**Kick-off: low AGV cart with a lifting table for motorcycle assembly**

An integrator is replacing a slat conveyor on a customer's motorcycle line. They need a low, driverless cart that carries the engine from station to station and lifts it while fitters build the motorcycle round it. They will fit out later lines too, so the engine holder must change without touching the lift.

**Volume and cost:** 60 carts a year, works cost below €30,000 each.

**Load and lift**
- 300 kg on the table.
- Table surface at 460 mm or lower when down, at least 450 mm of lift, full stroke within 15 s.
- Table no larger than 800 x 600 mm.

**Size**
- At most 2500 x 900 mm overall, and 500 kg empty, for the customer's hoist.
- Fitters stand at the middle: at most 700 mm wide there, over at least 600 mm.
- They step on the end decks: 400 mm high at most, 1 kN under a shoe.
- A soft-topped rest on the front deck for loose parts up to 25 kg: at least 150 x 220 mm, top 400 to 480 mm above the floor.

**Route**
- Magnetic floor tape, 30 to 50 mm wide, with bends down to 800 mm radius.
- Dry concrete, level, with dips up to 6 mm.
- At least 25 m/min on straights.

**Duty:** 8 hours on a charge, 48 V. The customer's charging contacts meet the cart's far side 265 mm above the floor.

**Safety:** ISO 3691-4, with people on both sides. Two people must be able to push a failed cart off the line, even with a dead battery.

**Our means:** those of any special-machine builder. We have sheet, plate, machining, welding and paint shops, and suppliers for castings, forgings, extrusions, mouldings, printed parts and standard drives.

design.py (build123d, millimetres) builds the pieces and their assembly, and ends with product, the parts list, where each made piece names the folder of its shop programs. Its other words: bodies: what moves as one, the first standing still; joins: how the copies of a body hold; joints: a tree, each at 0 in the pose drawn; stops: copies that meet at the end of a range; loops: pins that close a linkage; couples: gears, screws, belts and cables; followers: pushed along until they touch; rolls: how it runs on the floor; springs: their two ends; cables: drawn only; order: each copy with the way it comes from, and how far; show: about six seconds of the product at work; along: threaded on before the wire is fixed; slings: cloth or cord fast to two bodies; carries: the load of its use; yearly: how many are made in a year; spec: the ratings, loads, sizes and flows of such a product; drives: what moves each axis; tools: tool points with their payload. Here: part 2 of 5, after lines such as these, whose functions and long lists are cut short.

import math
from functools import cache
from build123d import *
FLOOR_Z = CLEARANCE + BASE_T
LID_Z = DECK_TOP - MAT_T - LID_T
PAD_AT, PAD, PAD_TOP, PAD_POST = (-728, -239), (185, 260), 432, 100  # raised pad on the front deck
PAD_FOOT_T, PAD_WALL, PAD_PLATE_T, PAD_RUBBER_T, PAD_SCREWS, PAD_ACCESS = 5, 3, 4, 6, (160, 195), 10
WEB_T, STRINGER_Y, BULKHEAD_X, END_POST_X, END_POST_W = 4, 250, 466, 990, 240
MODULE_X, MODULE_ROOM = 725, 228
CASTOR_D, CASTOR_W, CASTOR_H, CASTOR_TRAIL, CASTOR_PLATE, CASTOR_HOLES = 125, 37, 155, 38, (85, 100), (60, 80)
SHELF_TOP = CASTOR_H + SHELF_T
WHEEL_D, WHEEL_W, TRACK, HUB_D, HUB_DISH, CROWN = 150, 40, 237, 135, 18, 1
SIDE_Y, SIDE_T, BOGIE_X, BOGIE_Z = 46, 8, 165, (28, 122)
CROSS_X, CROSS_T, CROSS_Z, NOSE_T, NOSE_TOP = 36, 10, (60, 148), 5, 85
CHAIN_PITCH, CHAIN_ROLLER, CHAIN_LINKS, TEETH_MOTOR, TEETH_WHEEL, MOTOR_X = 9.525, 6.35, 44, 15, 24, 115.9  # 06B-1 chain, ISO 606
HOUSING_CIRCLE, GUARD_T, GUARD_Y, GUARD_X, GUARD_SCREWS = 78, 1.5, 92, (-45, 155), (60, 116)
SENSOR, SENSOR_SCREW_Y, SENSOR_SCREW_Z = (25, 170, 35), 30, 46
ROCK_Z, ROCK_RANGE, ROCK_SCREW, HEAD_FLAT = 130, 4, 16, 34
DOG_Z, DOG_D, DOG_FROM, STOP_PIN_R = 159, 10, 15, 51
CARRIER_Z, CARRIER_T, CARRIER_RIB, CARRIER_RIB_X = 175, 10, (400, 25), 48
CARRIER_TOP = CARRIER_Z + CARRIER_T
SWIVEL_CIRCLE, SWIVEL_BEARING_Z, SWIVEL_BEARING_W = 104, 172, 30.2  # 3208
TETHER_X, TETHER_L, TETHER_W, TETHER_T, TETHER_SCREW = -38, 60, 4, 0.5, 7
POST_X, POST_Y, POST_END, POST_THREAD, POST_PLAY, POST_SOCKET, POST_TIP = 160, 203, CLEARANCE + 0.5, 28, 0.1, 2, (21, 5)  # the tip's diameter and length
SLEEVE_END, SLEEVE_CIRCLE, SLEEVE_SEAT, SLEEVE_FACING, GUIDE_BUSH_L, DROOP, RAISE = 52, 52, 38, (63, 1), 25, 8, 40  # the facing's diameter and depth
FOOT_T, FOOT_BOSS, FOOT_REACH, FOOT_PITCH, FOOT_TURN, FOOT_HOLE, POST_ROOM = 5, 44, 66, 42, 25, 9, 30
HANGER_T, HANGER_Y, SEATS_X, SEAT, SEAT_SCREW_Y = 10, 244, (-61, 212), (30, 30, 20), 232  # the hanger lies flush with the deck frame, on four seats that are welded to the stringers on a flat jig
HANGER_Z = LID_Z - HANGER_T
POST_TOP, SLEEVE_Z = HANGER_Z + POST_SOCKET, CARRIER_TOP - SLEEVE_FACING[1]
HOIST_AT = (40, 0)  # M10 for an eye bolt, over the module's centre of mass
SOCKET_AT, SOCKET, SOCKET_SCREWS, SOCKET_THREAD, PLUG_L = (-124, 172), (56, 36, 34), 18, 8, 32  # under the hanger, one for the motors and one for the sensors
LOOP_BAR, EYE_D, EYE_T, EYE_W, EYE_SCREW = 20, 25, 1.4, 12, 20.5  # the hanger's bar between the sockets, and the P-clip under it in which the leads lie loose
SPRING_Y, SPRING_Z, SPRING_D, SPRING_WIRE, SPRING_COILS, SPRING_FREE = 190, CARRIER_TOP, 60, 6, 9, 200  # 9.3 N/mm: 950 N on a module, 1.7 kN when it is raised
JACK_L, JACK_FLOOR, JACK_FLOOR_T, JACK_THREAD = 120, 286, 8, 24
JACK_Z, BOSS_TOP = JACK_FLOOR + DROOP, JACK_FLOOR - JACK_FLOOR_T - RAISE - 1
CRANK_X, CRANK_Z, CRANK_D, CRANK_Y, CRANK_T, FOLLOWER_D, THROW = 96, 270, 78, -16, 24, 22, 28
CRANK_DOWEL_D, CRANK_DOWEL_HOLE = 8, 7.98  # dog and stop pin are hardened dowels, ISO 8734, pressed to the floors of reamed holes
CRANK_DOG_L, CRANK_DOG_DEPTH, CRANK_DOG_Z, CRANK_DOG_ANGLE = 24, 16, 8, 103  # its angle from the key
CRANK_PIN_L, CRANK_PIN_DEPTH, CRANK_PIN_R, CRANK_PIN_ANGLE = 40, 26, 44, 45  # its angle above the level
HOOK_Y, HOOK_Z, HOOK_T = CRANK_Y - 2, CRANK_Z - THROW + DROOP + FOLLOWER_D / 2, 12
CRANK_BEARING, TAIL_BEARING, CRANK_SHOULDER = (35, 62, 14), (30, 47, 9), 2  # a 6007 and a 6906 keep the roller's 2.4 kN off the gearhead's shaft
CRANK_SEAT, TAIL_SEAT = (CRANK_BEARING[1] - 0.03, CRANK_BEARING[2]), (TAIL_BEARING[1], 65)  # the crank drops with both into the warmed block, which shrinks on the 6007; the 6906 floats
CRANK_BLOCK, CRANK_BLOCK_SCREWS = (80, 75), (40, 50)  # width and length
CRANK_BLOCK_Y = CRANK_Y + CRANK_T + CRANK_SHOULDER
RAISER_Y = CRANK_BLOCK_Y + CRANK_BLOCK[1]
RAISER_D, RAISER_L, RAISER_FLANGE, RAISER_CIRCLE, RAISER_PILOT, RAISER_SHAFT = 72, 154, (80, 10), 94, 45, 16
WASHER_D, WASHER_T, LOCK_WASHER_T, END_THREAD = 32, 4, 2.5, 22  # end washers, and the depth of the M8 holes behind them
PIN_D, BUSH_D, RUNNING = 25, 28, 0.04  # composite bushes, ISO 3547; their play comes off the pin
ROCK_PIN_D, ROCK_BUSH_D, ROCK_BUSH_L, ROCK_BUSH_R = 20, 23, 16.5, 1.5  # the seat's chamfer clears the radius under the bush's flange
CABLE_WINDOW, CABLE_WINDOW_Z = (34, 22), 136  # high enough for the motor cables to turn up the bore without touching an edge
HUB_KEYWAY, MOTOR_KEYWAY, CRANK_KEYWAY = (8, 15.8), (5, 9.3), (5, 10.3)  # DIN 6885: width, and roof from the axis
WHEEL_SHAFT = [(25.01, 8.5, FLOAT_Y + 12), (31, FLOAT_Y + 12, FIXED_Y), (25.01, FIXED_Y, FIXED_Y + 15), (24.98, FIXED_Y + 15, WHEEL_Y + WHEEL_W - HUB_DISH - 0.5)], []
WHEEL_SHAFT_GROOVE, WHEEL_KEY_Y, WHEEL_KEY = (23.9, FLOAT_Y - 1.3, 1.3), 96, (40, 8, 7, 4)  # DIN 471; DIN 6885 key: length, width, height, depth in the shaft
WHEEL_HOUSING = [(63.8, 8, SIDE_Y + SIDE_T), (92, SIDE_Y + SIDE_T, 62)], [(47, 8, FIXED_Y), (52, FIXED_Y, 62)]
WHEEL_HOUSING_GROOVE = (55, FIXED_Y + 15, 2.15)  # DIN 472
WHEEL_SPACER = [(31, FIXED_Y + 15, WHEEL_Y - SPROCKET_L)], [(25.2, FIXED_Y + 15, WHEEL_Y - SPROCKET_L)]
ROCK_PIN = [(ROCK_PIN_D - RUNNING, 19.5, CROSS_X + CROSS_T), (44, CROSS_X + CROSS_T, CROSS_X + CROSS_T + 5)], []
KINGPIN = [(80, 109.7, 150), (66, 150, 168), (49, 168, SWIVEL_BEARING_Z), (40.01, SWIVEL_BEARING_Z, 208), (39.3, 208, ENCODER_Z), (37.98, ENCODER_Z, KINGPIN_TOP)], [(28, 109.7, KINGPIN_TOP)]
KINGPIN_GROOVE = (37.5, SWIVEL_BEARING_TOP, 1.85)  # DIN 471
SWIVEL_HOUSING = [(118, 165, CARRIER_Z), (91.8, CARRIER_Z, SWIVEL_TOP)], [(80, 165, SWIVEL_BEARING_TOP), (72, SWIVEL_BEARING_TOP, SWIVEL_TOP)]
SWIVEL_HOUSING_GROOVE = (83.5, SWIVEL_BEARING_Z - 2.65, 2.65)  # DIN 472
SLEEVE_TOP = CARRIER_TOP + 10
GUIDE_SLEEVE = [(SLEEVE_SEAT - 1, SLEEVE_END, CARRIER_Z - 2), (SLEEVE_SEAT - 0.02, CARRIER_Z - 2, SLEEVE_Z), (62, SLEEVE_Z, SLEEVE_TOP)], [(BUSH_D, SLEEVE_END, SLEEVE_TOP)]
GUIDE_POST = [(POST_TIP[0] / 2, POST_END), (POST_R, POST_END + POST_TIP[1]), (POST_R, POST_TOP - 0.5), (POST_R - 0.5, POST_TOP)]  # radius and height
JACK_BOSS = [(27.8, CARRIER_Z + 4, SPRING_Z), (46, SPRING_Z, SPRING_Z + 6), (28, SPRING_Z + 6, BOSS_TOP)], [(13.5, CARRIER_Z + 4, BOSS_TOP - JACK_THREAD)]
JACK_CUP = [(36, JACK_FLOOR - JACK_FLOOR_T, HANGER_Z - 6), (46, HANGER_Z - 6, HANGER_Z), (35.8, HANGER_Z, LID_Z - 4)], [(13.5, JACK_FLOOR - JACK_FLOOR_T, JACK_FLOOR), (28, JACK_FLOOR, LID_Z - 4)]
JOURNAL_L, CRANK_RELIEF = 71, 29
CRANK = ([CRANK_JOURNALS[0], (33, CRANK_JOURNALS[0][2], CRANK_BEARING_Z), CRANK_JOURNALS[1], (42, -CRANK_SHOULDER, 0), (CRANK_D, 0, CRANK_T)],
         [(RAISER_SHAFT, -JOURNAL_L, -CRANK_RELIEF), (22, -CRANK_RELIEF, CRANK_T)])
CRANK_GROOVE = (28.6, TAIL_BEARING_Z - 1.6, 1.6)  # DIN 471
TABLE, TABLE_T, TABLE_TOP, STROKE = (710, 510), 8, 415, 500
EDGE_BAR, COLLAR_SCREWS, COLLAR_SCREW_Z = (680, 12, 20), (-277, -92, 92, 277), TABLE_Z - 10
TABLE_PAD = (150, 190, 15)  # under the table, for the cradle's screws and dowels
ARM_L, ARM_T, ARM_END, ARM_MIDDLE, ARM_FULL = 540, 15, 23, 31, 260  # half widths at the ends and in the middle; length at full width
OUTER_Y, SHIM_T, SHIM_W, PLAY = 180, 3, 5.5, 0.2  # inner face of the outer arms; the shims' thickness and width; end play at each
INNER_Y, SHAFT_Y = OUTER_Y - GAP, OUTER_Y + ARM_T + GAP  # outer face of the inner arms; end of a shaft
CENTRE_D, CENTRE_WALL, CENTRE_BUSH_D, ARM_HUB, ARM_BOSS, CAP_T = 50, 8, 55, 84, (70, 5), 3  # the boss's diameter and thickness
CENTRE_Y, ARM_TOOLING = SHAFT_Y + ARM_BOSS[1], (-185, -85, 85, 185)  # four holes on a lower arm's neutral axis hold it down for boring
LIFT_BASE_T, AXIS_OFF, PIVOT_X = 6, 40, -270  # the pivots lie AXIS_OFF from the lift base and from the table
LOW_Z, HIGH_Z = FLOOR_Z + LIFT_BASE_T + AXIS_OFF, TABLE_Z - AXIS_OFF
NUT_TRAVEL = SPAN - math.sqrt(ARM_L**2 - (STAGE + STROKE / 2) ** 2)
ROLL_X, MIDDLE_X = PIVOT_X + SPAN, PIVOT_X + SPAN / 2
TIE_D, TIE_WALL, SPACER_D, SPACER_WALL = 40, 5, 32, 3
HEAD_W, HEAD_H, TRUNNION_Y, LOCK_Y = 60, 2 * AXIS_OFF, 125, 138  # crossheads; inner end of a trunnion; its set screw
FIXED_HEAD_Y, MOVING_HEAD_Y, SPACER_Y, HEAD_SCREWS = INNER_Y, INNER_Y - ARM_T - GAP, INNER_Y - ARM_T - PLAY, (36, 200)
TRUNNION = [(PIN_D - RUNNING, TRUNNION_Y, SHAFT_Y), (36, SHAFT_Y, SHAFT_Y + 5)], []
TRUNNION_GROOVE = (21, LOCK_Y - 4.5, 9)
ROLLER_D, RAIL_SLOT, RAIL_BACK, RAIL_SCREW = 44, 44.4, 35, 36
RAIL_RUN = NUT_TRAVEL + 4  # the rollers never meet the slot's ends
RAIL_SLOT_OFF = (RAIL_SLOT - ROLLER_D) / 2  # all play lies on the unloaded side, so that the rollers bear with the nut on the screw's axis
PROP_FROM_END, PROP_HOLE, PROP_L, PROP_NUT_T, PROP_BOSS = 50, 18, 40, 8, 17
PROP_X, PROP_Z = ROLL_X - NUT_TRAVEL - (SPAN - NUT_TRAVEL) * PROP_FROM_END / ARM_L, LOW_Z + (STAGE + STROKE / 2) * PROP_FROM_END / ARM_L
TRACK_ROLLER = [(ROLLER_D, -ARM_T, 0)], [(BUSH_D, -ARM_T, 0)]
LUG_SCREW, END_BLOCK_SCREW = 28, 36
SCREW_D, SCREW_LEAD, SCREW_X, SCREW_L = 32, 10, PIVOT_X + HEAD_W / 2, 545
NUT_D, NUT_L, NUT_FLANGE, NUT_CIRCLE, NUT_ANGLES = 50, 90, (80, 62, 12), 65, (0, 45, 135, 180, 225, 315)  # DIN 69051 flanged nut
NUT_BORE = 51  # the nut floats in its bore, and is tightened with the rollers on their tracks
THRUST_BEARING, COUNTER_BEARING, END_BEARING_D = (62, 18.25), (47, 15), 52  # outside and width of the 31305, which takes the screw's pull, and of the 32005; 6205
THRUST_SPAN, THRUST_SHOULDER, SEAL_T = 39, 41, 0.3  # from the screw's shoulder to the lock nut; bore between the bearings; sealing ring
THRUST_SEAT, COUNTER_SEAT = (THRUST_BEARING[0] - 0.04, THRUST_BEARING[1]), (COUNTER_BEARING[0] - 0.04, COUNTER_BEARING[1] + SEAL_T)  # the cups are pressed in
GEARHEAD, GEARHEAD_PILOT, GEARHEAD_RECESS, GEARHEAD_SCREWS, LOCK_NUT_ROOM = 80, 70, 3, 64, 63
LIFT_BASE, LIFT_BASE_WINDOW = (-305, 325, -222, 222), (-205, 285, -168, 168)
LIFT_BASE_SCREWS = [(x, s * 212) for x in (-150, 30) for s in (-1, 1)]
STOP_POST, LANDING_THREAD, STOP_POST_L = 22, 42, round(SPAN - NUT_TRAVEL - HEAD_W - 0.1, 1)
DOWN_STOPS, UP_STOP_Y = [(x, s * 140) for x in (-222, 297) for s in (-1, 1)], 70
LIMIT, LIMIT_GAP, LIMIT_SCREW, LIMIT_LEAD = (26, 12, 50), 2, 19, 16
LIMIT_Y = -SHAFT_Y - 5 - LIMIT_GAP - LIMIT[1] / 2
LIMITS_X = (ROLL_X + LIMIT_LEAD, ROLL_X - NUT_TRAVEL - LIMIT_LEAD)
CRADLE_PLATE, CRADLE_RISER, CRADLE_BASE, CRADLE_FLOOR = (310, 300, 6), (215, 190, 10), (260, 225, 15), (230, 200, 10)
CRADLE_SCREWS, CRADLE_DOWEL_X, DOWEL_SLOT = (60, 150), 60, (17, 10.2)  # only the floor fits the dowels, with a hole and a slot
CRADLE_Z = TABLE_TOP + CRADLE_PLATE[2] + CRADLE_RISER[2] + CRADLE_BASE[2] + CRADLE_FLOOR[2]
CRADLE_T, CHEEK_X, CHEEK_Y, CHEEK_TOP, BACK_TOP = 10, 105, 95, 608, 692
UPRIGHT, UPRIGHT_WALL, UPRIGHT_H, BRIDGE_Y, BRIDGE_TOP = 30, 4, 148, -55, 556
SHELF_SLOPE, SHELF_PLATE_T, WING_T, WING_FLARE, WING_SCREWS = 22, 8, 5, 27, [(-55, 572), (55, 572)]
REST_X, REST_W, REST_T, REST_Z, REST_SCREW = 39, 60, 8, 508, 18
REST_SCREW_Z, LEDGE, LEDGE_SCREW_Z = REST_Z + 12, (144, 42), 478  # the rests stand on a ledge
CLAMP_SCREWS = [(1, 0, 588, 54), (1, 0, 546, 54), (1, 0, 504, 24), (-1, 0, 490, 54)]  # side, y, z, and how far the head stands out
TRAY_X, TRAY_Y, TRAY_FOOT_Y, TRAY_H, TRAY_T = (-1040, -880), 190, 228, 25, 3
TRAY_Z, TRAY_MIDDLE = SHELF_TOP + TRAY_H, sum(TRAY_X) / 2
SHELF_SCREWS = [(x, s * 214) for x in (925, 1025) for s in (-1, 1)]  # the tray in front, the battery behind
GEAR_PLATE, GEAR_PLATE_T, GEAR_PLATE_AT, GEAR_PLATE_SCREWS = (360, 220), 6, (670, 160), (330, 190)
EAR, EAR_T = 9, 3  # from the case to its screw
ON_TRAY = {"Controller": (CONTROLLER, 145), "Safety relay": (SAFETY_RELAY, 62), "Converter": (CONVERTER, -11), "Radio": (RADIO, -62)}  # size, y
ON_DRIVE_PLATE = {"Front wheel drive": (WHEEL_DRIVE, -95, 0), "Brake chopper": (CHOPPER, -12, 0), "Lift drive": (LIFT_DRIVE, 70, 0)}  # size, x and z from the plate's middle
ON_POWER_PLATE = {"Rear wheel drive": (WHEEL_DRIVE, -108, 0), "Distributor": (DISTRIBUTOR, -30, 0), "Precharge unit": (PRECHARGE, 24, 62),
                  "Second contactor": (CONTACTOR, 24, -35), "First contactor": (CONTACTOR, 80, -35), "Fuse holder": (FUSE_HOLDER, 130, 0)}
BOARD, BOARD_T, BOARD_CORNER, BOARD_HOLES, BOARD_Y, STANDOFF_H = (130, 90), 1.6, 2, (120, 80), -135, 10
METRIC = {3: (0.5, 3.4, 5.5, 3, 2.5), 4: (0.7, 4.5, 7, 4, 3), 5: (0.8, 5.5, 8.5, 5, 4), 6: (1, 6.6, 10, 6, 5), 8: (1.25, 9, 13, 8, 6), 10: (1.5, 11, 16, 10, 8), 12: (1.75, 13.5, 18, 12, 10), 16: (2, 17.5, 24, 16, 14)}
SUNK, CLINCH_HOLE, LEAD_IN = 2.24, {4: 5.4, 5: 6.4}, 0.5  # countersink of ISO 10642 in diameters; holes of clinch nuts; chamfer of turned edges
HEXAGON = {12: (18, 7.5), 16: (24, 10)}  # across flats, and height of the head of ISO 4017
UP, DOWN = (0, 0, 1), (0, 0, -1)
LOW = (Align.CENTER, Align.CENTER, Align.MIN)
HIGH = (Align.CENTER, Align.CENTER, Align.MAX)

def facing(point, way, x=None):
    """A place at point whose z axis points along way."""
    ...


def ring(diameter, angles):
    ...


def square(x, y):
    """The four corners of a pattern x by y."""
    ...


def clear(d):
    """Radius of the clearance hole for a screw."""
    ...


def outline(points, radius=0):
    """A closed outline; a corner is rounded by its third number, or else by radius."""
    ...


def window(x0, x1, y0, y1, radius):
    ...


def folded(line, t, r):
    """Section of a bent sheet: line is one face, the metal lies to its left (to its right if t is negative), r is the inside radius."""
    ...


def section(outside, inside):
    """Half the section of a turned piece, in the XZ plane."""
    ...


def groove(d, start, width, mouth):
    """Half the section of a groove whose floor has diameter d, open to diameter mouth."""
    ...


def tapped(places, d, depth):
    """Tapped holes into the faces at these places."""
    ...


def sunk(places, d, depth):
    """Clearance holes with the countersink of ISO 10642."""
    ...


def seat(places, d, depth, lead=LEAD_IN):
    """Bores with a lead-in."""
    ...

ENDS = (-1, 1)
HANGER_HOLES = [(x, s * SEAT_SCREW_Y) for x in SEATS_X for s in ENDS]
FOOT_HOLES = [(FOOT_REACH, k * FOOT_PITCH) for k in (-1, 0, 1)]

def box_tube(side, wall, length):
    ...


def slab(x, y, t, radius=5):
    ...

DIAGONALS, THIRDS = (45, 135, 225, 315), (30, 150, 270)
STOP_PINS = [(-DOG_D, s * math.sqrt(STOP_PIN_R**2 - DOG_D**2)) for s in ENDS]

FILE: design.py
def make_bogie_cross_plate():
    half = [(SIDE_Y, CROSS_Z[0]), (SIDE_Y, BOGIE_Z[1] - 8), (26, CROSS_Z[1])]
    with BuildPart() as cross:
        with BuildSketch():
            add(outline(half + [(-y, z) for y, z in half[::-1]]))
        extrude(amount=CROSS_T)
        seat([(0, ROCK_Z, CROSS_T)], ROCK_PIN_D, CROSS_T)
        tapped([(s * ROCK_SCREW, ROCK_Z, CROSS_T) for s in ENDS], 5, CROSS_T)
    return cross.part


def make_bogie_nose():
    with BuildPart() as nose:
        with BuildSketch():
            add(window(-SIDE_Y, SIDE_Y, BOGIE_Z[0] + 4, NOSE_TOP, 0))
        extrude(amount=NOSE_T)
        tapped([(s * SENSOR_SCREW_Y, SENSOR_SCREW_Z, NOSE_T) for s in ENDS], 4, NOSE_T)
    return nose.part


def make_wheel_housing():
    with BuildPart() as housing:
        revolve(section(*WHEEL_HOUSING), Axis.Z)
        revolve(groove(*WHEEL_HOUSING_GROOVE, 50), Axis.Z, mode=Mode.SUBTRACT)
        with Locations(*ring(HOUSING_CIRCLE, DIAGONALS)):
            Hole(clear(6))
    return housing.part


def make_wheel_shaft():
    length, width, _, depth = WHEEL_KEY
    with BuildPart() as shaft:
        revolve(section(*WHEEL_SHAFT), Axis.Z)
        revolve(groove(*WHEEL_SHAFT_GROOVE, 27), Axis.Z, mode=Mode.SUBTRACT)
        with BuildSketch(Plane((12.5 - depth, 0, WHEEL_KEY_Y), x_dir=UP, z_dir=(1, 0, 0))):
            SlotOverall(length, width)
        extrude(amount=width, mode=Mode.SUBTRACT)
        tapped([(0, 0, WHEEL_SHAFT[0][-1][2])], 8, END_THREAD)
    return shaft.part


def make_wheel_spacer():
    with BuildPart() as spacer:
        revolve(section(*WHEEL_SPACER), Axis.Z)
    return spacer.part


def keyway(width, top, length):
    """A hub's keyway toward +x, DIN 6885."""
    with Locations((top / 2, 0, 0)):
        Box(top, width, 3 * length, mode=Mode.SUBTRACT)


def make_end_washer():
    with BuildPart() as washer:
        Cylinder(WASHER_D / 2, WASHER_T, align=LOW)
        Hole(clear(8))
    return washer.part


def make_chain_guard():
    top = BOGIE_Z[1]
    with BuildPart() as guard:
        extrude(Plane.YZ.offset(GUARD_X[0]) * folded([(SIDE_Y, top), (GUARD_Y, top), (GUARD_Y, 46)], GUARD_T, GUARD_T), GUARD_X[1] - GUARD_X[0], dir=(1, 0, 0))
        extrude(Plane.XZ * outline([(GUARD_X[0] - 1, 106, 0), (32, 106, 6), (32, 40, 0), (GUARD_X[0] - 1, 40, 0)]), 2 * GUARD_Y, both=True, mode=Mode.SUBTRACT)  # clears the sprocket's hub
        with Locations(*[(x, SIDE_Y + SIDE_T / 2, top) for x in GUARD_SCREWS]):
            Hole(clear(4))
        extrude(Pos(0, 0, top) * window(*GUARD_X, SIDE_Y - 3, SIDE_Y, 0), GUARD_T, dir=UP)
    return guard.part


def make_rock_pin():
    with BuildPart() as pin:
        revolve(section(*ROCK_PIN), Axis.Z)
        with Locations(*[(s * ROCK_SCREW, 0) for s in ENDS]):
            Hole(clear(5))
    return pin.part


def make_kingpin():
    with BuildPart() as kingpin:
        revolve(section(*KINGPIN), Axis.Z)
        revolve(groove(*KINGPIN_GROOVE, 42), Axis.Z, mode=Mode.SUBTRACT)
        with Locations(*[(s * (HEAD_FLAT + 5), 0, ROCK_Z) for s in ENDS]):
            Box(10, 80, 60, mode=Mode.SUBTRACT)
        seat([facing((s * HEAD_FLAT, 0, ROCK_Z), (s, 0, 0)) for s in ENDS], ROCK_BUSH_D, HEAD_FLAT, ROCK_BUSH_R)
        with BuildSketch(Plane((0, 0, CABLE_WINDOW_Z), x_dir=UP, z_dir=(0, 1, 0))):  # the cables leave here
            SlotOverall(*CABLE_WINDOW)
        extrude(amount=KINGPIN[0][0][0], both=True, mode=Mode.SUBTRACT)
        with Locations(facing((0, 0, DOG_Z), (1, 0, 0))):
            Cylinder(DOG_D / 2, 35, align=LOW, mode=Mode.SUBTRACT)
    return kingpin.part


def make_swivel_housing():
    with BuildPart() as housing:
        revolve(section(*SWIVEL_HOUSING), Axis.Z)
        revolve(groove(*SWIVEL_HOUSING_GROOVE, 78), Axis.Z, mode=Mode.SUBTRACT)
        tapped([(*p, CARRIER_Z) for p in ring(SWIVEL_CIRCLE, DIAGONALS)], 6, 10)
        with Locations(*[(*p, CARRIER_Z) for p in STOP_PINS]):
            Hole(DOG_D / 2)
    return housing.part


TETHER_SCREWS, TETHER_POST = [(TETHER_X, s * TETHER_SCREW) for s in ENDS], (TETHER_X, -TETHER_L)


def make_encoder_tether():
    with BuildPart() as tether:
        with BuildSketch() as blank:
            add(window(TETHER_X - TETHER_W / 2, TETHER_X + TETHER_W / 2, -TETHER_L, 0, 0))
            with Locations((TETHER_X, 0)):
                SlotCenterToCenter(2 * TETHER_SCREW, 9, rotation=90)
            with Locations(TETHER_POST):
                Circle(5)
            fillet([v for v in blank.vertices() if math.isclose(abs(v.X - TETHER_X), TETHER_W / 2)], 4)
            with Locations(*TETHER_SCREWS):
                Circle(clear(3), mode=Mode.SUBTRACT)
            with Locations(TETHER_POST):
                Circle(clear(4), mode=Mode.SUBTRACT)
        extrude(amount=TETHER_T)
    return tether.part


def mirrored(half, radius):
    """An outline that is symmetric about x, from its half at +y."""
    return outline(half + [(x, -y, *own) for x, y, *own in half[::-1]], radius)


def make_carrier():
    """A ribbed beam from spring to spring, with an arm to each guide sleeve."""
    edge, front, side = CARRIER_RIB_X + 10, POST_X + 33, POST_Y + 31
    with BuildPart() as carrier:
        with BuildSketch(Plane.XY.offset(CARRIER_Z)):
            add(mirrored([(-edge - 8, 40), (-edge, 70), (-edge, POST_Y), (-35, side), (front, side), (front, POST_Y - 33), (CRANK_X + 44, 45)], 15))
            Circle(46, mode=Mode.SUBTRACT)
            with Locations(*ring(SWIVEL_CIRCLE, DIAGONALS)):
                Circle(clear(6), mode=Mode.SUBTRACT)
            for s in ENDS:
                add(outline([(edge + 2, s * 70), (102, s * 70), (144, s * 168), (edge + 2, s * 168)], 12), mode=Mode.SUBTRACT)
                with Locations((0, s * 110)):
                    RectangleRounded(74, 78, 12, mode=Mode.SUBTRACT)
                with Locations((0, s * SPRING_Y)):
                    Circle(14, mode=Mode.SUBTRACT)
        extrude(amount=CARRIER_T)
        r = SLEEVE_FACING[0] / 2
        with BuildSketch(Plane.XY.offset(SLEEVE_Z)):
            for s in ENDS:
                add(outline([(POST_X - r, s * (POST_Y - r), r), (front + r, s * (POST_Y - r)), (front + r, s * (side + r)), (POST_X - r, s * (side + r))]))
        extrude(amount=SLEEVE_FACING[1], mode=Mode.SUBTRACT)
        seat([(POST_X, s * POST_Y, SLEEVE_Z) for s in ENDS], SLEEVE_SEAT, CARRIER_T)
        tapped([(POST_X + x, s * (POST_Y + y), CARRIER_TOP) for s in ENDS for x, y in ring(SLEEVE_CIRCLE, THIRDS)], 5, CARRIER_T)
        tapped([(*TETHER_POST, CARRIER_TOP)], 4, CARRIER_T)
    return carrier.part


def make_carrier_rib():
    half, top = CARRIER_RIB[0] / 2, CARRIER_TOP + CARRIER_RIB[1]
    with BuildPart() as rib:
        extrude(outline([(-half, CARRIER_TOP), (half, CARRIER_TOP), (half, CARRIER_TOP + 8), (half - 60, top, 30), (60 - half, top, 30), (-half, CARRIER_TOP + 8)]), WEB_T, dir=UP)
    return rib.part


def make_hook():
    """Its jaw points at the kingpin: the roller swings in on that side, where it cocks the sleeves least. Its foot clears the parked roller when the carrier is jacked up."""
    foot, throat, tip, back = CARRIER_TOP, CRANK_X + FOLLOWER_D / 2 + 2, CRANK_X - 38, CRANK_X + 38
    with BuildPart() as hook:
        with BuildSketch():
            add(outline([(back, foot, 0), (back, HOOK_Z + 20, 10), (throat, HOOK_Z + 20, 20), (tip, HOOK_Z + 12, 2), (tip, HOOK_Z, 2), (throat, HOOK_Z, 3), (throat, foot + 3, FOLLOWER_D / 2 + 2), (back - 42, foot + 3, 0), (back - 42, foot, 0)]))
        extrude(amount=HOOK_T)
    return hook.part


def make_guide_sleeve():
    with BuildPart() as sleeve:
        revolve(section(*GUIDE_SLEEVE), Axis.Z)
        with Locations(*[(*p, SLEEVE_TOP) for p in ring(SLEEVE_CIRCLE, THIRDS)]):
            Hole(clear(5))
    return sleeve.part


def make_guide_post():
    with BuildPart() as post:
        revolve(Plane.XZ * outline([(0, POST_END), *GUIDE_POST, (0, POST_TOP)]), Axis.Z)
        tapped([(0, 0, POST_TOP)], 10, POST_THREAD)
    return post.part


def make_post_foot():
    """The post stands on the z axis."""
    r, rim = FOOT_BOSS / 2, 11
    with BuildPart() as foot:
        with BuildSketch():
            add(mirrored([(-r, r - 2, r - 3), (FOOT_REACH - rim, r - 2), (FOOT_REACH - rim, FOOT_PITCH + rim), (FOOT_REACH + rim, FOOT_PITCH + rim)], rim - 1))
            with Locations(*FOOT_HOLES):
                Circle(FOOT_HOLE / 2, mode=Mode.SUBTRACT)
        extrude(amount=FOOT_T)
        seat([(0, 0, FOOT_T)], PIN_D, FOOT_T)
    return foot.part


def make_jack_boss():
    """Its collar centres the spring, and its spigot is welded from under the carrier."""
    with BuildPart() as boss:
        revolve(section(JACK_BOSS[0], []), Axis.Z)
        tapped([(0, 0, BOSS_TOP)], 12, JACK_THREAD)
        with Locations((0, 0, BOSS_TOP - JACK_THREAD)):
            Cylinder(clear(12), BOSS_TOP, align=HIGH, mode=Mode.SUBTRACT)
    return boss.part


def make_jack_cup():
    """It keeps the jack screw's head under the lid; its spigot is welded from above the hanger."""
    with BuildPart() as cup:
        revolve(section(JACK_CUP[0], []), Axis.Z)
        d, floor, top = JACK_CUP[1][-1]
        seat([(0, 0, top)], d, top - floor)
        with Locations((0, 0, floor)):
            Hole(clear(12))
    return cup.part


def make_spring():
    """The room that the coils take, as fitted."""
    with BuildPart() as spring:
        Cylinder(SPRING_D / 2, HANGER_Z - SPRING_Z, align=LOW)
        Hole(SPRING_D / 2 - SPRING_WIRE)
    return spring.part


CRANK_BLOCK_HOLES = [(CRANK_X + x, CRANK_BLOCK_Y + CRANK_BLOCK[1] / 2 + y) for x, y in square(*CRANK_BLOCK_SCREWS)]
CRANK_DOG_MOUTH = Rot(0, 0, CRANK_DOG_ANGLE) * facing((CRANK_D / 2, 0, CRANK_DOG_Z), (1, 0, 0))
CRANK_PIN_MOUTH = Rot(0, 0, CRANK_PIN_ANGLE) * Pos(CRANK_PIN_R, 0, CRANK_BLOCK[1])
SOCKET_HOLES = [(0, s * SOCKET_SCREWS / 2) for s in ENDS]
EYE_HOLE = (SOCKET_AT[0] + EYE_SCREW, 0)


def make_hanger():
    back, front = SEATS_X[0] - SEAT[0] / 2, SEATS_X[1] + SEAT[0] / 2
    waist, beam = SPRING_Y + 34, CRANK_X + 50
    tail, bar, arm, lug = SOCKET_AT[0] - LOOP_BAR / 2, SOCKET_AT[0] + LOOP_BAR / 2, SOCKET_AT[1] + LOOP_BAR, EYE_HOLE[0] + 9
    with BuildPart() as hanger:
        with BuildSketch(Plane.XY.offset(HANGER_Z)):
            add(mirrored([(tail, arm), (back, arm), (back, HANGER_Y), (back + 36, HANGER_Y), (back + 56, waist), (front - 56, waist), (front - 36, HANGER_Y), (front, HANGER_Y), (front, POST_Y), (beam, 150, 40)], 8))
            add(mirrored([(lug, 9), (bar, 9), (bar, SOCKET_AT[1]), (back, SOCKET_AT[1], 20), (-30, 150, 20), (22, 150, 20)], 8), mode=Mode.SUBTRACT)
            with Locations(*[(0, s * SPRING_Y) for s in ENDS]):
                Circle(18, mode=Mode.SUBTRACT)
            with Locations((MODULE_X + PAD_AT[0] + PAD_SCREWS[0] / 2, PAD_AT[1] + PAD_SCREWS[1] / 2)):  # clears a nut under the front lid
                Circle(8, mode=Mode.SUBTRACT)
        extrude(amount=HANGER_T)
        seat([facing((POST_X, s * POST_Y, HANGER_Z), DOWN) for s in ENDS], PIN_D, POST_SOCKET)
        sunk([(POST_X, s * POST_Y, LID_Z) for s in ENDS], 10, HANGER_T)
        sunk([(*p, LID_Z) for p in HANGER_HOLES], 8, HANGER_T)
        sunk([(*p, LID_Z) for p in CRANK_BLOCK_HOLES], 6, HANGER_T)
        sunk([(SOCKET_AT[0], s * SOCKET_AT[1] + y, LID_Z) for s in ENDS for _, y in SOCKET_HOLES], 4, HANGER_T)
        tapped([(*HOIST_AT, LID_Z)], 10, HANGER_T)
        tapped([(*EYE_HOLE, LID_Z)], 5, HANGER_T)
    return hanger.part


def make_crank_block():
    """The motor's flange seats on z = 0, the crank lies at +z, and y points up to the hanger."""
    (width, length), top = CRANK_BLOCK, HANGER_Z - CRANK_Z
    with BuildPart() as block:
        extrude(window(-width / 2, width / 2, -width / 2, top, 0), length, dir=UP)
        seat([facing((0, 0, 0), DOWN)], RAISER_PILOT, length)
        seat([(0, 0, length)], *CRANK_SEAT)
        seat([(0, 0, length - CRANK_SEAT[1])], TAIL_SEAT[0], TAIL_SEAT[1] - CRANK_SEAT[1])
        seat([CRANK_PIN_MOUTH], CRANK_DOWEL_HOLE, CRANK_PIN_DEPTH)
        tapped([facing((*p, 0), DOWN) for p in ring(RAISER_CIRCLE, DIAGONALS)], 5, 15)
        tapped([facing((x - CRANK_X, top, RAISER_Y - y), (0, 1, 0)) for x, y in CRANK_BLOCK_HOLES], 6, 20)
    return block.part


def make_crank():
    with BuildPart() as crank:
        revolve(section(*CRANK), Axis.Z)
        revolve(groove(*CRANK_GROOVE, 32), Axis.Z, mode=Mode.SUBTRACT)
        keyway(*CRANK_KEYWAY, JOURNAL_L)
        tapped([(-THROW, 0, CRANK_T)], 10, CRANK_T)  # reamed for the plain part of the roller's stud, and tapped behind that
        seat([CRANK_DOG_MOUTH], CRANK_DOWEL_HOLE, CRANK_DOG_DEPTH)
    return crank.part


# ================================================================ scissor lift
ARM_PINS = (-ARM_L / 2, 0, ARM_L / 2)
RAIL_X, RAIL_SCREWS_X = ROLL_X - NUT_TRAVEL / 2, (ROLL_X + RAIL_SCREW, ROLL_X - NUT_TRAVEL - RAIL_SCREW)
END_BLOCK_X = SCREW_X + SCREW_L
LOW_SCREWS = [(x, s * (OUTER_Y + ARM_T / 2)) for s in ENDS for x in RAIL_SCREWS_X] + [(PIVOT_X + x, y) for x, y in square(*HEAD_SCREWS)] + [(END_BLOCK_X + ARM_T / 2, s * END_BLOCK_SCREW) for s in ENDS]
HIGH_SCREWS = [(x, s * (INNER_Y - ARM_T / 2)) for s in ENDS for x in RAIL_SCREWS_X] + [(PIVOT_X + x, s * (OUTER_Y + ARM_T / 2)) for s in ENDS for x in (-LUG_SCREW, LUG_SCREW)]
LIMIT_SCREWS = [(x + s * LIMIT_SCREW, LIMIT_Y) for x in LIMITS_X for s in ENDS]


def make_lift_base():
    with BuildPart() as base:
        with BuildSketch(Plane.XY.offset(FLOOR_Z)):
            add(window(*LIFT_BASE, 10))
            add(window(*LIFT_BASE_WINDOW, 6), mode=Mode.SUBTRACT)
            with Locations(*LIFT_BASE_SCREWS):
                Circle(clear(6), mode=Mode.SUBTRACT)
        extrude(amount=LIFT_BASE_T)
        sunk([facing((*p, FLOOR_Z), DOWN) for p in LOW_SCREWS], 6, LIFT_BASE_T)
        sunk([facing((*p, FLOOR_Z), DOWN) for p in DOWN_STOPS], 8, LIFT_BASE_T)
        tapped([(*p, FLOOR_Z + LIFT_BASE_T) for p in LIMIT_SCREWS], 4, LIFT_BASE_T)
    return base.part


def scissor_arm(middle_seat, hub=0):
    """The face toward the other frame lies on z = 0."""
    end = ARM_L / 2 + ARM_END + 1
    edge = [(-end, ARM_END), (-ARM_FULL / 2, ARM_MIDDLE, 200), (ARM_FULL / 2, ARM_MIDDLE, 200), (end, ARM_END)]
    with BuildPart() as arm:
        with BuildSketch() as blank:
            add(outline([(x, -y, *r) for x, y, *r in edge] + edge[::-1], ARM_END - 2))
            if hub:
                Circle(hub / 2)
                fillet(blank.vertices().filter_by_position(Axis.X, -hub / 2, hub / 2), 40)
            with GridLocations(ARM_L - 2 * PROP_FROM_END, 0, 2, 1):
                Circle(PROP_HOLE / 2, mode=Mode.SUBTRACT)
        extrude(amount=-ARM_T)
        seat([(x, 0) for x in ARM_PINS[::2]], BUSH_D, ARM_T)
        seat([(0, 0)], middle_seat, ARM_T)
    return arm.part


def make_scissor_arm():
    return scissor_arm(BUSH_D)


def make_lower_scissor_arm():
    with BuildPart() as arm:
        add(scissor_arm(CENTRE_BUSH_D, ARM_HUB))
        with Locations(*[(x, 0) for x in ARM_TOOLING]):
            Hole(clear(6))
    return arm.part


def flat_ring(outside, bore, t):
    with BuildPart() as disc:
        Cylinder(outside / 2, t, align=LOW)
        Hole(bore / 2)
    return disc.part


def make_arm_boss():
    """It is welded to the back of a lower arm, and bored with it."""
    return flat_ring(ARM_BOSS[0], CENTRE_BUSH_D, ARM_BOSS[1])


def make_pivot_shim():
    return flat_ring(PIN_D + 2 * SHIM_W, PIN_D + 0.4, SHIM_T)


def make_centre_shim():
    return flat_ring(CENTRE_BUSH_D + 2 * SHIM_W, CENTRE_D + 0.4, SHIM_T)


def round_tube(d, wall, length):
    with BuildPart() as tube:
        Cylinder(d / 2, length)
        Hole(d / 2 - wall)
    return tube.part


def tie(length):
    with BuildPart() as tube:
        add(round_tube(TIE_D, TIE_WALL, length))
        with Locations(facing((0, -TIE_D / 2, 0), (0, -1, 0))):  # vents the weld
            Cylinder(2, 2 * TIE_WALL, align=HIGH, mode=Mode.SUBTRACT)
    return tube.part


def make_outer_tie():
    return tie(2 * OUTER_Y)


def make_inner_tie():
    return tie(2 * (INNER_Y - ARM_T))


def make_roller_spacer():
    return round_tube(SPACER_D, SPACER_WALL, 2 * SPACER_Y)


def make_scissor_shaft():
    with BuildPart() as shaft:
        Cylinder((PIN_D - RUNNING) / 2, 2 * SHAFT_Y)
        chamfer(shaft.edges().filter_by(GeomType.CIRCLE), LEAD_IN)
        tapped([facing((0, 0, s * SHAFT_Y), (0, 0, s)) for s in ENDS], 8, END_THREAD)
    return shaft.part


CAP_SCREWS = ring(CENTRE_D - CENTRE_WALL, DIAGONALS)


def make_centre_shaft():
    with BuildPart() as shaft:
        Cylinder((CENTRE_D - RUNNING) / 2, 2 * CENTRE_Y)
        chamfer(shaft.edges().filter_by(GeomType.CIRCLE), LEAD_IN)
        Hole(CENTRE_D / 2 - CENTRE_WALL)
        tapped([facing((*p, s * CENTRE_Y), (0, 0, s)) for s in ENDS for p in CAP_SCREWS], 4, 12)
    return shaft.part


def make_centre_cap():
    with BuildPart() as cap:
        add(flat_ring(CENTRE_BUSH_D + 2 * SHIM_W, CENTRE_D - 3 * CENTRE_WALL, CAP_T))
        with Locations(*CAP_SCREWS):
            Hole(clear(4))
    return cap.part


def make_trunnion():
    with BuildPart() as pin:
        revolve(section(*TRUNNION), Axis.Z)
        revolve(groove(*TRUNNION_GROOVE, 27), Axis.Z, mode=Mode.SUBTRACT)
    return pin.part


def make_track_roller():
    with BuildPart() as roller:
        revolve(section(*TRACK_ROLLER), Axis.Z)
    return roller.part


def crosshead(half):
    """A bar along y about the screw's axis x, with a trunnion's seat and set screw in each end."""
    with BuildPart() as bar:
        Box(HEAD_W, 2 * half, HEAD_H)
        seat([facing((0, s * half, 0), (0, s, 0)) for s in ENDS], PIN_D, half - TRUNNION_Y + 3)
        tapped([(0, s * LOCK_Y, HEAD_H / 2) for s in ENDS], 8, HEAD_H / 2)
    return bar.part


def make_fixed_crosshead():
    front, back = facing((HEAD_W / 2, 0, 0), (1, 0, 0)), facing((-HEAD_W / 2, 0, 0), (-1, 0, 0))
    with BuildPart() as head:
        add(crosshead(FIXED_HEAD_Y))
        seat([front], *COUNTER_SEAT)
        seat([back], GEARHEAD_PILOT, GEARHEAD_RECESS)
        with Locations(back):
            Cylinder(LOCK_NUT_ROOM / 2, HEAD_W - THRUST_SPAN, align=HIGH, mode=Mode.SUBTRACT)
            Cylinder(THRUST_SEAT[0] / 2, HEAD_W - THRUST_SPAN + THRUST_SEAT[1], align=HIGH, mode=Mode.SUBTRACT)
            Hole(THRUST_SHOULDER / 2)
        tapped([facing((-HEAD_W / 2, y, z), (-1, 0, 0)) for y, z in square(GEARHEAD_SCREWS, GEARHEAD_SCREWS)], 6, 16)
        tapped([facing((*p, -HEAD_H / 2), DOWN) for p in square(*HEAD_SCREWS)], 6, 20)
        tapped([facing((HEAD_W / 2, s * UP_STOP_Y, 0), (1, 0, 0)) for s in ENDS], 8, 16)
    return head.part


def make_moving_crosshead():
    with BuildPart() as head:
        add(crosshead(MOVING_HEAD_Y))
        seat([facing((HEAD_W / 2, 0, 0), (1, 0, 0))], NUT_BORE, HEAD_W)
        tapped([facing((HEAD_W / 2, y, z), (1, 0, 0)) for y, z in ring(NUT_CIRCLE, NUT_ANGLES)], 8, 20)
    return head.part


def make_rail():
    """The origin lies on the roller's path, at its middle, and the foot at -y. One shape serves above and below."""
    half, x, y = NUT_TRAVEL / 2 + RAIL_SCREW, PROP_X - RAIL_X, PROP_Z - LOW_Z
    with BuildPart() as rail:
        with BuildSketch():
            add(outline([(-half - 11, -AXIS_OFF, 0), (half + 11, -AXIS_OFF, 0), (half + 11, RAIL_BACK), (x + 40, RAIL_BACK), (x + 10, y + PROP_BOSS), (x - PROP_BOSS - 1, y + PROP_BOSS, PROP_BOSS)], 25))
            with Locations((0, RAIL_SLOT_OFF)):
                SlotCenterToCenter(RAIL_RUN, RAIL_SLOT, mode=Mode.SUBTRACT)
        extrude(amount=ARM_T / 2, both=True)
        tapped([facing((s * half, -AXIS_OFF, 0), (0, -1, 0)) for s in ENDS], 6, 20)
        tapped([(x, y, ARM_T / 2)], 16, ARM_T)
    return rail.part

def make_stop_post():
    with BuildPart() as post:
        with BuildSketch():
            RegularPolygon(STOP_POST / 2, 6, major_radius=False)
        extrude(amount=STOP_POST_L)
        tapped([facing((0, 0, 0), DOWN)], 8, END_THREAD)
        tapped([(0, 0, STOP_POST_L)], 12, LANDING_THREAD)
    return post.part


def pedestal(half, bore, screw):
    """A plate on a foot at -y, with a bore whose lead-in lies on z = 0."""
    with BuildPart() as block:
        with BuildSketch():
            add(outline([(-half, -AXIS_OFF, 0), (half, -AXIS_OFF, 0), (half, bore / 2 + 11), (-half, bore / 2 + 11)], half - 8))
        extrude(amount=-ARM_T)
        seat([(0, 0)], bore, ARM_T)
        tapped([facing((s * screw, -AXIS_OFF, -ARM_T / 2), (0, -1, 0)) for s in ENDS], 6, 20)
    return block.part


def make_table_lug():
    return pedestal(LUG_SCREW + 10, BUSH_D, LUG_SCREW)


def make_end_block():
    return pedestal(END_BLOCK_SCREW + 10, END_BEARING_D, END_BLOCK_SCREW)


# ================================================================ table and cradle
CRADLE_DOWELS = [(s * CRADLE_DOWEL_X, 0) for s in ENDS]


def make_table():
    with BuildPart() as table:
        add(slab(*TABLE, TABLE_T))
        sunk([(*p, TABLE_T) for p in HIGH_SCREWS], 6, TABLE_T)
        with Locations(*square(*CRADLE_SCREWS)):
            Hole(clear(12))
        with Locations(*CRADLE_DOWELS):
            Hole(5)
    return table.part


def make_table_pad():
    with BuildPart() as pad:
        add(slab(*TABLE_PAD, 10))
        tapped([(*p, TABLE_PAD[2]) for p in square(*CRADLE_SCREWS)], 12, TABLE_PAD[2])
    return pad.part


def make_edge_bar():
    with BuildPart() as bar:
        Box(*EDGE_BAR)
        tapped([facing((x, EDGE_BAR[1] / 2, 0), (0, 1, 0)) for x in COLLAR_SCREWS], 5, EDGE_BAR[1])
    return bar.part


def cradle_layer(size, radius):
    """A spacer, through which screws and dowels pass freely."""
    with BuildPart() as layer:
        add(slab(*size, radius))
        with Locations(*square(*CRADLE_SCREWS)):
            Hole(clear(12))
        with Locations(*CRADLE_DOWELS):
            Hole(clear(10))
    return layer.part


def make_cradle_plate():
    return cradle_layer(CRADLE_PLATE, 5)


def make_cradle_riser():
    return cradle_layer(CRADLE_RISER, 5)


def make_cradle_base():
    return cradle_layer(CRADLE_BASE, 10)


def make_cradle_floor():
    with BuildPart() as floor:
        add(slab(*CRADLE_FLOOR, 3))
        with Locations(*square(*CRADLE_SCREWS)):
            Hole(clear(12))
        with Locations(CRADLE_DOWELS[0]):
            Hole(5.01)
        with BuildSketch(), Locations(CRADLE_DOWELS[1]):
            SlotOverall(*DOWEL_SLOT)
        extrude(amount=CRADLE_FLOOR[2], mode=Mode.SUBTRACT)
    return floor.part


REST_SCREWS_X = [s * REST_X + k * REST_SCREW for s in ENDS for k in ENDS]
SHELF_RISE = 2 * CHEEK_Y * math.tan(math.radians(SHELF_SLOPE))


def cheek(side, rise):
    """Lies in XY: x is the cart's y, and y the height."""
    with BuildPart() as plate:
        extrude(outline([(-CHEEK_Y, CRADLE_Z), (CHEEK_Y, CRADLE_Z), (CHEEK_Y, CHEEK_TOP + rise), (-CHEEK_Y, CHEEK_TOP)]), CRADLE_T, dir=UP)
        tapped([(y, z, CRADLE_T) for s, y, z, _ in CLAMP_SCREWS if s == side], 12, CRADLE_T)
    return plate.part


def make_front_cheek():
    with BuildPart() as plate:
        add(cheek(-1, 0))
        tapped([(*p, CRADLE_T) for p in WING_SCREWS], 8, CRADLE_T)
    return plate.part


def make_rear_cheek():
    return cheek(1, SHELF_RISE)


def make_cradle_back():
    step = CHEEK_TOP + SHELF_RISE - 6
    with BuildPart() as back:
        extrude(outline([(-CHEEK_X, CRADLE_Z), (CHEEK_X, CRADLE_Z), (CHEEK_X, step), (38, step), (38, BACK_TOP, 3), (-CHEEK_X + 12, BACK_TOP, 10), (-CHEEK_X, BACK_TOP - 25, 10)]), CRADLE_T, dir=UP)
    return back.part


def make_cradle_upright():
    return box_tube(UPRIGHT, UPRIGHT_WALL, UPRIGHT_H)


def make_cradle_bridge():
    with BuildPart() as bridge:
        extrude(window(-CHEEK_X, CHEEK_X, CRADLE_Z, BRIDGE_TOP, 0), CRADLE_T, dir=UP)
        tapped([(x, z, CRADLE_T) for x in REST_SCREWS_X for z in (REST_SCREW_Z, LEDGE_SCREW_Z)], 6, CRADLE_T)
    return bridge.part


def make_cradle_shelf():
    """The sloping seat on the rear cheek."""
    length = math.hypot(2 * CHEEK_Y, SHELF_RISE)
    with BuildPart() as shelf:
        extrude(outline([(80, -5), (177, -5), (136, length), (42, length)], 5), SHELF_PLATE_T, dir=UP)
    return shelf.part


def make_cradle_wing():
    """The flared guide on the front cheek."""
    x, flare = -CHEEK_X - CRADLE_T, math.radians(WING_FLARE)
    with BuildPart() as wing:
        extrude(Plane.XZ * folded([(x, CHEEK_TOP - 52), (x, CHEEK_TOP), (x - 120 * math.sin(flare), CHEEK_TOP + 120 * math.cos(flare))], WING_T, WING_T + 1), CHEEK_Y, both=True)
        blade = Plane((x, 0, CHEEK_TOP), x_dir=(0, 1, 0), z_dir=(math.cos(flare), 0, math.sin(flare)))
        extrude(blade * outline([(-CHEEK_Y, 62), (CHEEK_Y - 30, 105), (CHEEK_Y, 95), (CHEEK_Y, 130), (-CHEEK_Y, 130)]), 2 * WING_T, both=True, mode=Mode.SUBTRACT)
        with Locations(*[facing((x, y, z), (1, 0, 0)) for y, z in WING_SCREWS]):
            Cylinder(clear(8), 3 * WING_T, mode=Mode.SUBTRACT)
    return wing.part


def rest(top, opening):
    """A bright engine rest that stands on the bridge's ledge."""
    with BuildPart() as plate:
        with BuildSketch():
            add(window(-REST_W / 2, REST_W / 2, REST_Z, top, 5))
            add([window(-REST_W / 2 + 8, REST_W / 2 - 8, REST_Z + 26, BRIDGE_TOP - 4, 4), opening], mode=Mode.SUBTRACT)
            with Locations(*[(s * REST_SCREW, REST_SCREW_Z) for s in ENDS]):
                Circle(clear(6), mode=Mode.SUBTRACT)
        extrude(amount=REST_T)
    return plate.part


def make_open_rest():
    return rest(662, window(-REST_W / 2 + 14, REST_W, BRIDGE_TOP + 10, 700, 4))


def make_eye_rest():
    return rest(642, window(-REST_W / 2 + 10, REST_W / 2 - 10, BRIDGE_TOP + 10, 622, 10))


def make_rest_ledge():
    with BuildPart() as ledge:
        with BuildSketch():
            add(window(-LEDGE[0] / 2, LEDGE[0] / 2, REST_Z - LEDGE[1], REST_Z, 3))
            with Locations(*[(x, LEDGE_SCREW_Z) for x in REST_SCREWS_X]):
                Circle(clear(6), mode=Mode.SUBTRACT)
        extrude(amount=REST_T)
    return ledge.part


# ================================================================ plates for the electrics
def ears(size):
    return [s * (size[0] / 2 + EAR) for s in ENDS]


TRAY_NUTS = [(TRAY_MIDDLE + x, y) for size, y in ON_TRAY.values() for x in ears(size)]


def make_control_tray():
    hat = [(-TRAY_FOOT_Y, SHELF_TOP), (-TRAY_Y, SHELF_TOP), (-TRAY_Y, TRAY_Z - TRAY_T), (TRAY_Y, TRAY_Z - TRAY_T), (TRAY_Y, SHELF_TOP), (TRAY_FOOT_Y, SHELF_TOP)]
    with BuildPart() as tray:
        extrude(Plane.YZ.offset(TRAY_X[0]) * folded(hat, TRAY_T, TRAY_T), TRAY_X[1] - TRAY_X[0], dir=(1, 0, 0))
        with Locations(*[(-x, y, SHELF_TOP) for x, y in SHELF_SCREWS]):
            Hole(clear(6))
        with Locations(*TRAY_NUTS):
            Hole(CLINCH_HOLE[4] / 2)
        tapped([(TRAY_MIDDLE + x, BOARD_Y + y, TRAY_Z) for x, y in square(*BOARD_HOLES)], 3, TRAY_T)
    return tray.part


def gear_plate(units):
    """Lies in XY: x is the cart's x, and y points down."""
    with BuildPart() as plate:
        add(slab(*GEAR_PLATE, GEAR_PLATE_T))
        with Locations(*square(*GEAR_PLATE_SCREWS)):
            Hole(clear(4))
        tapped([(x, y - z, GEAR_PLATE_T) for size, x, z in units.values() for y in ears(size)], 4, GEAR_PLATE_T)
    return plate.part


def make_drive_plate():
    return gear_plate(ON_DRIVE_PLATE)


def make_power_plate():
    return gear_plate(ON_POWER_PLATE)


def make_io_board():
    with BuildPart() as board:
        add(slab(*BOARD, BOARD_T, BOARD_CORNER))
        with Locations(*square(*BOARD_HOLES)):
            Hole(1.6)
    return board.part


# ================================================================ standard parts
def shank(d, length):
    return [(d / 2, -length + min(0.6, 0.12 * d)), (d / 2 - min(0.6, 0.12 * d), -length), (0, -length)]


def socket(key, top, depth):
    extrude(Pos(0, 0, top) * outline(ring(key / math.cos(math.pi / 6), range(0, 360, 60))), depth, dir=DOWN, mode=Mode.SUBTRACT)


@cache
def make_cap_screw(d, length):
    _, _, head, high, key = METRIC[d]
    with BuildPart() as screw:
        revolve(Plane.XZ * outline([(0, high), (0.45 * head, high), (head / 2, 0.9 * high), (head / 2, 0), (d / 2, 0), *shank(d, length)]), Axis.Z)
        socket(key, high, 0.55 * high)
    return screw.part


@cache
def make_button_screw(d, length):
    with BuildPart() as screw:
        revolve(Plane.XZ * outline([(0, 0.55 * d), (0.4 * d, 0.55 * d), (0.72 * d, 0.36 * d), (0.95 * d, 0.08 * d), (0.95 * d, 0), (d / 2, 0), *shank(d, length)]), Axis.Z)
        socket(0.6 * d, 0.55 * d, 0.35 * d)
    return screw.part


@cache
def make_sunk_screw(d, length):
    with BuildPart() as screw:
        revolve(Plane.XZ * outline([(0, 0), (SUNK * d / 2, 0), (d / 2, (1 - SUNK) * d / 2), *shank(d, length)]), Axis.Z)
        socket(round(0.6 * d), 0, 0.4 * d)
    return screw.part


@cache
def make_set_screw(d, length):
    with BuildPart() as screw:
        revolve(Plane.XZ * outline([(0, 0), (d / 2, 0), *shank(d, length)]), Axis.Z)
        socket(d / 2, 0, min(0.6 * d, length / 2))
    return screw.part


def hexagon(across, bore, height):
    with BuildPart() as nut:
        with BuildSketch():
            RegularPolygon(across / 2, 6, major_radius=False)
            if bore:
                Circle(bore / 2, mode=Mode.SUBTRACT)
        extrude(amount=height)
    return nut.part


def make_hex_screw(d, length):
    with BuildPart() as screw:
        add(hexagon(HEXAGON[d][0], 0, HEXAGON[d][1]))
        revolve(Plane.XZ * outline([(0, 0), (d / 2, 0), *shank(d, length)]), Axis.Z)
    return screw.part


def make_nut(d, height):
    return hexagon(HEXAGON[d][0], d, height)


def make_dowel(d, length):
    with BuildPart() as pin:
        Cylinder(d / 2, length, align=LOW)
        chamfer(pin.edges().filter_by(GeomType.CIRCLE), d / 10)
    return pin.part


def spun(points):
    """A body of revolution from half its section."""
    with BuildPart() as body:
        revolve(Plane.XZ * outline(points), Axis.Z)
    return body.part


def make_clinch_nut(d):
    shank, body = CLINCH_HOLE[d] / 2, {4: 7.9, 5: 8.7}[d] / 2
    return spun([(d / 2, -0.9), (shank, -0.9), (shank, 0), (body, 0), (body, 2), (d / 2, 2)])


def make_spring_pin(length):
    """As driven in, with its slot toward +x."""
    r = DOG_D / 2
    with BuildPart() as pin:
        add(spun([(r - 2, 0), (r - 0.6, 0), (r, 2), (r, length - 2), (r - 0.6, length), (r - 2, length)]))
        Box(DOG_D, 1, length, align=(Align.MIN, Align.CENTER, Align.MIN), mode=Mode.SUBTRACT)
    return pin.part


def make_wedge_washer():
    return spun([(4.35, 0), (6.75, 0), (6.75, LOCK_WASHER_T), (4.35, LOCK_WASHER_T)])


def make_kingpin_grommet():
    r = KINGPIN[1][0][0] / 2
    return spun([(r - 1.8, -8), (r - 0.4, -8), (r, -7), (r, 0), (r + 2.5, 0), (r + 2.5, 2), (r - 1.8, 2, 1.5)])


def make_circlip(inner, outer, t):
    with BuildPart() as clip:
        with BuildSketch():
            Circle(outer / 2)
            Circle(inner / 2, mode=Mode.SUBTRACT)
            Rectangle(0.16 * inner, outer, align=(Align.CENTER, Align.MAX), mode=Mode.SUBTRACT)
        extrude(amount=t)
    return clip.part


@cache
def make_race(bore, outside, width):
    """A plain ring: one of a sealed ball bearing's two, a bush, or a part of the encoder."""
    return spun([(bore / 2 + 0.3, 0), (outside / 2 - 0.3, 0), (outside / 2, 0.3), (outside / 2, width - 0.3), (outside / 2 - 0.3, width), (bore / 2 + 0.3, width), (bore / 2, width - 0.3), (bore / 2, 0.3)])


def make_tail_inner_ring():
    """With its row of balls as one band"""
    with BuildPart() as race:
        add(make_race(TAIL_BEARING[0], 36.5, TAIL_BEARING[2]))
        revolve(groove(42, 2.5, 4, 35), Axis.Z)
    return race.part


def make_tail_outer_ring():
    with BuildPart() as race:
        add(make_race(36.7, *TAIL_BEARING[1:]))
        revolve(groove(42.2, 2.4, 4.2, 35), Axis.Z, mode=Mode.SUBTRACT)
    return race.part


def make_thrust_cup():
    return spun([(22.1, 0), (30.4, 0), (31, 0.6), (31, 13), (29.25, 13)])


def make_thrust_cone():
    return spun([(12.5, 1.25), (18, 1.25), (18, 2), (23.15, 2), (29.2, 13), (27.5, 15.5), (20, 15.5), (20, 18.25), (13, 18.25), (12.5, 17.75)])


def make_counter_cup():
    return spun([(18.8, 0), (22.9, 0), (23.5, 0.6), (23.5, 11.5), (22.1, 11.5)])


def make_counter_cone():
    return spun([(12.5, 0), (16, 0), (16, 1.5), (19.15, 1.5), (22.05, 11.5), (21, 13.5), (18, 13.5), (18, 15), (13, 15), (12.5, 14.5)])


def make_sealing_ring():
    """It is clamped on the cone's back at z = 0, and its rim runs at the cup's face."""
    rim, lip = 22.9, -3.4
    return spun([(12.5, 0), (rim - SEAL_T, 0), (rim - SEAL_T, lip), (rim, lip), (rim, SEAL_T), (12.5, SEAL_T)])


def make_rock_bush():
    """The flange is as thick as the wall, and seats on z = 0."""
    bore, r = ROCK_PIN_D / 2, ROCK_BUSH_D / 2
    wall = r - bore
    end, rim = wall - ROCK_BUSH_L, r + wall + 2
    return spun([(bore, end), (r - 0.2, end), (r, end + 0.6), (r, 0, ROCK_BUSH_R), (rim, 0), (rim, wall), (bore, wall, ROCK_BUSH_R + wall)])


def make_pivot_bush():
    return make_race(PIN_D, BUSH_D, ARM_T)


def make_centre_bush():
    return make_race(CENTRE_D, CENTRE_BUSH_D, ARM_T + ARM_BOSS[1])


def make_guide_bush():
    return make_race(PIN_D, BUSH_D, GUIDE_BUSH_L)


def make_key(length, width, height):
    with BuildPart() as key:
        with BuildSketch():
            SlotOverall(length, width)
        extrude(amount=height)
    return key.part


def make_standoff(d, height):
    with BuildPart() as post:
        add(hexagon(METRIC[d][2], 0, height))
        Cylinder(d / 2, 2 * d, align=HIGH)
        tapped([(0, 0, height)], d, d + 4)
    return post.part


def make_flange_bolt():
    """M6 x 12, DIN 6921."""
    with BuildPart() as bolt:
        add(hexagon(10, 0, 6.6))
        revolve(Plane.XZ * outline([(0, 2), (4.9, 2), (7.1, 1.1), (7.1, 0), (3, 0), *shank(6, 12)]), Axis.Z)
    return bolt.part


def make_loop_eye():
    """Its legs seat on z = 0, and the leads run along y."""
    r = EYE_D / 2 + EYE_T
    with BuildPart() as clip:
        with BuildSketch(Plane.XZ):
            add(window(0, EYE_SCREW + EYE_W / 2, 0, 2 * EYE_T, 0))
            with Locations((0, r)):
                Circle(r)
                Circle(EYE_D / 2, mode=Mode.SUBTRACT)
        extrude(amount=EYE_W / 2, both=True)
        with Locations((EYE_SCREW, 0)):
            Hole(2.65)
    return clip.part


# ================================================================ bought running gear
def make_castor_plate():
    with BuildPart() as plate:
        with BuildSketch():
            RectangleRounded(*CASTOR_PLATE, 7.5)
            with Locations(*square(*CASTOR_HOLES)):
                Circle(4.5, mode=Mode.SUBTRACT)
        extrude(amount=-3)
        revolve(Plane.XZ * outline([(0, -3), (23, -3), (29, -8), (6, -8), (6, -17.2), (9, -17.2), (6, -20), (0, -20)]), Axis.Z)  # upper race and riveted king pin
    return plate.part


CASTOR_AXLE = (CASTOR_TRAIL, 0, CASTOR_D / 2 - CASTOR_H)


def make_castor_fork():
    x, _, z = CASTOR_AXLE
    with BuildPart() as fork:
        extrude(Plane.YZ * folded([(-25, z - 20), (-25, -14), (25, -14), (25, z - 20)], -3, 4), CASTOR_D, both=True)
        extrude(Plane.XZ * outline([(-32, -14, 0), (32, -14, 0), (x + 15, z - 13, 12), (x - 10, z - 13, 12), (-32, -25, 0)]), CASTOR_D, both=True, mode=Mode.INTERSECT)
        revolve(Plane.XZ * outline([(6.1, -14), (32, -14), (29, -8.1), (6.1, -8.1)]), Axis.Z)  # lower race
        Hole(6.1)
        with Locations(facing(CASTOR_AXLE, (0, 1, 0))):
            Cylinder(5, 62)
        with Locations(*[facing((x, s * 25, z), (0, s, 0)) for s in ENDS]):
            add(hexagon(16, 0, 6.5))
    return fork.part


def make_castor_wheel():
    half = [(5.1, 21.8), (11, 21.8), (11, 8), (41, 8), (41, 17), (47, CASTOR_W / 2), (CASTOR_D / 2, CASTOR_W / 2, 6)]
    return spun(half + [(r, -z, *edge) for r, z, *edge in half[::-1]])


def make_wheel_hub():
    """The cast centre of a drive wheel: boss, web and rim."""
    bore, boss, rim, length, web = PIN_D / 2, 25, HUB_D / 2 - 8, WHEEL_W - HUB_DISH, (6, 16)
    with BuildPart() as hub:
        add(spun([(bore, LEAD_IN), (bore + LEAD_IN, 0), (boss, 0), (boss, web[0], 3), (rim, web[0], 3), (rim, 0), (HUB_D / 2, 0), (HUB_D / 2, WHEEL_W),
                  (rim, WHEEL_W), (rim, web[1], 3), (boss, web[1], 3), (boss, length), (bore, length)]))
        keyway(*HUB_KEYWAY, WHEEL_W)
    return hub.part


def make_wheel_tread():
    low, high, shoulder = LEAD_IN, WHEEL_W - LEAD_IN, WHEEL_D / 2 - CROWN
    with BuildPart() as tread:
        with BuildSketch(Plane.XZ) as rim:
            with BuildLine():
                ThreePointArc((shoulder, low), (WHEEL_D / 2, WHEEL_W / 2), (shoulder, high))
                Polyline((shoulder, high), (HUB_D / 2, high), (HUB_D / 2, low), (shoulder, low))
            make_face()
            fillet(rim.vertices().group_by(Axis.X)[-1], 2)
        revolve(axis=Axis.Z)
    return tread.part


def pitch_radius(teeth):
    return CHAIN_PITCH / 2 / math.sin(math.pi / teeth)


CHAIN_LEAN = math.asin((pitch_radius(TEETH_WHEEL) - pitch_radius(TEETH_MOTOR)) / MOTOR_X)
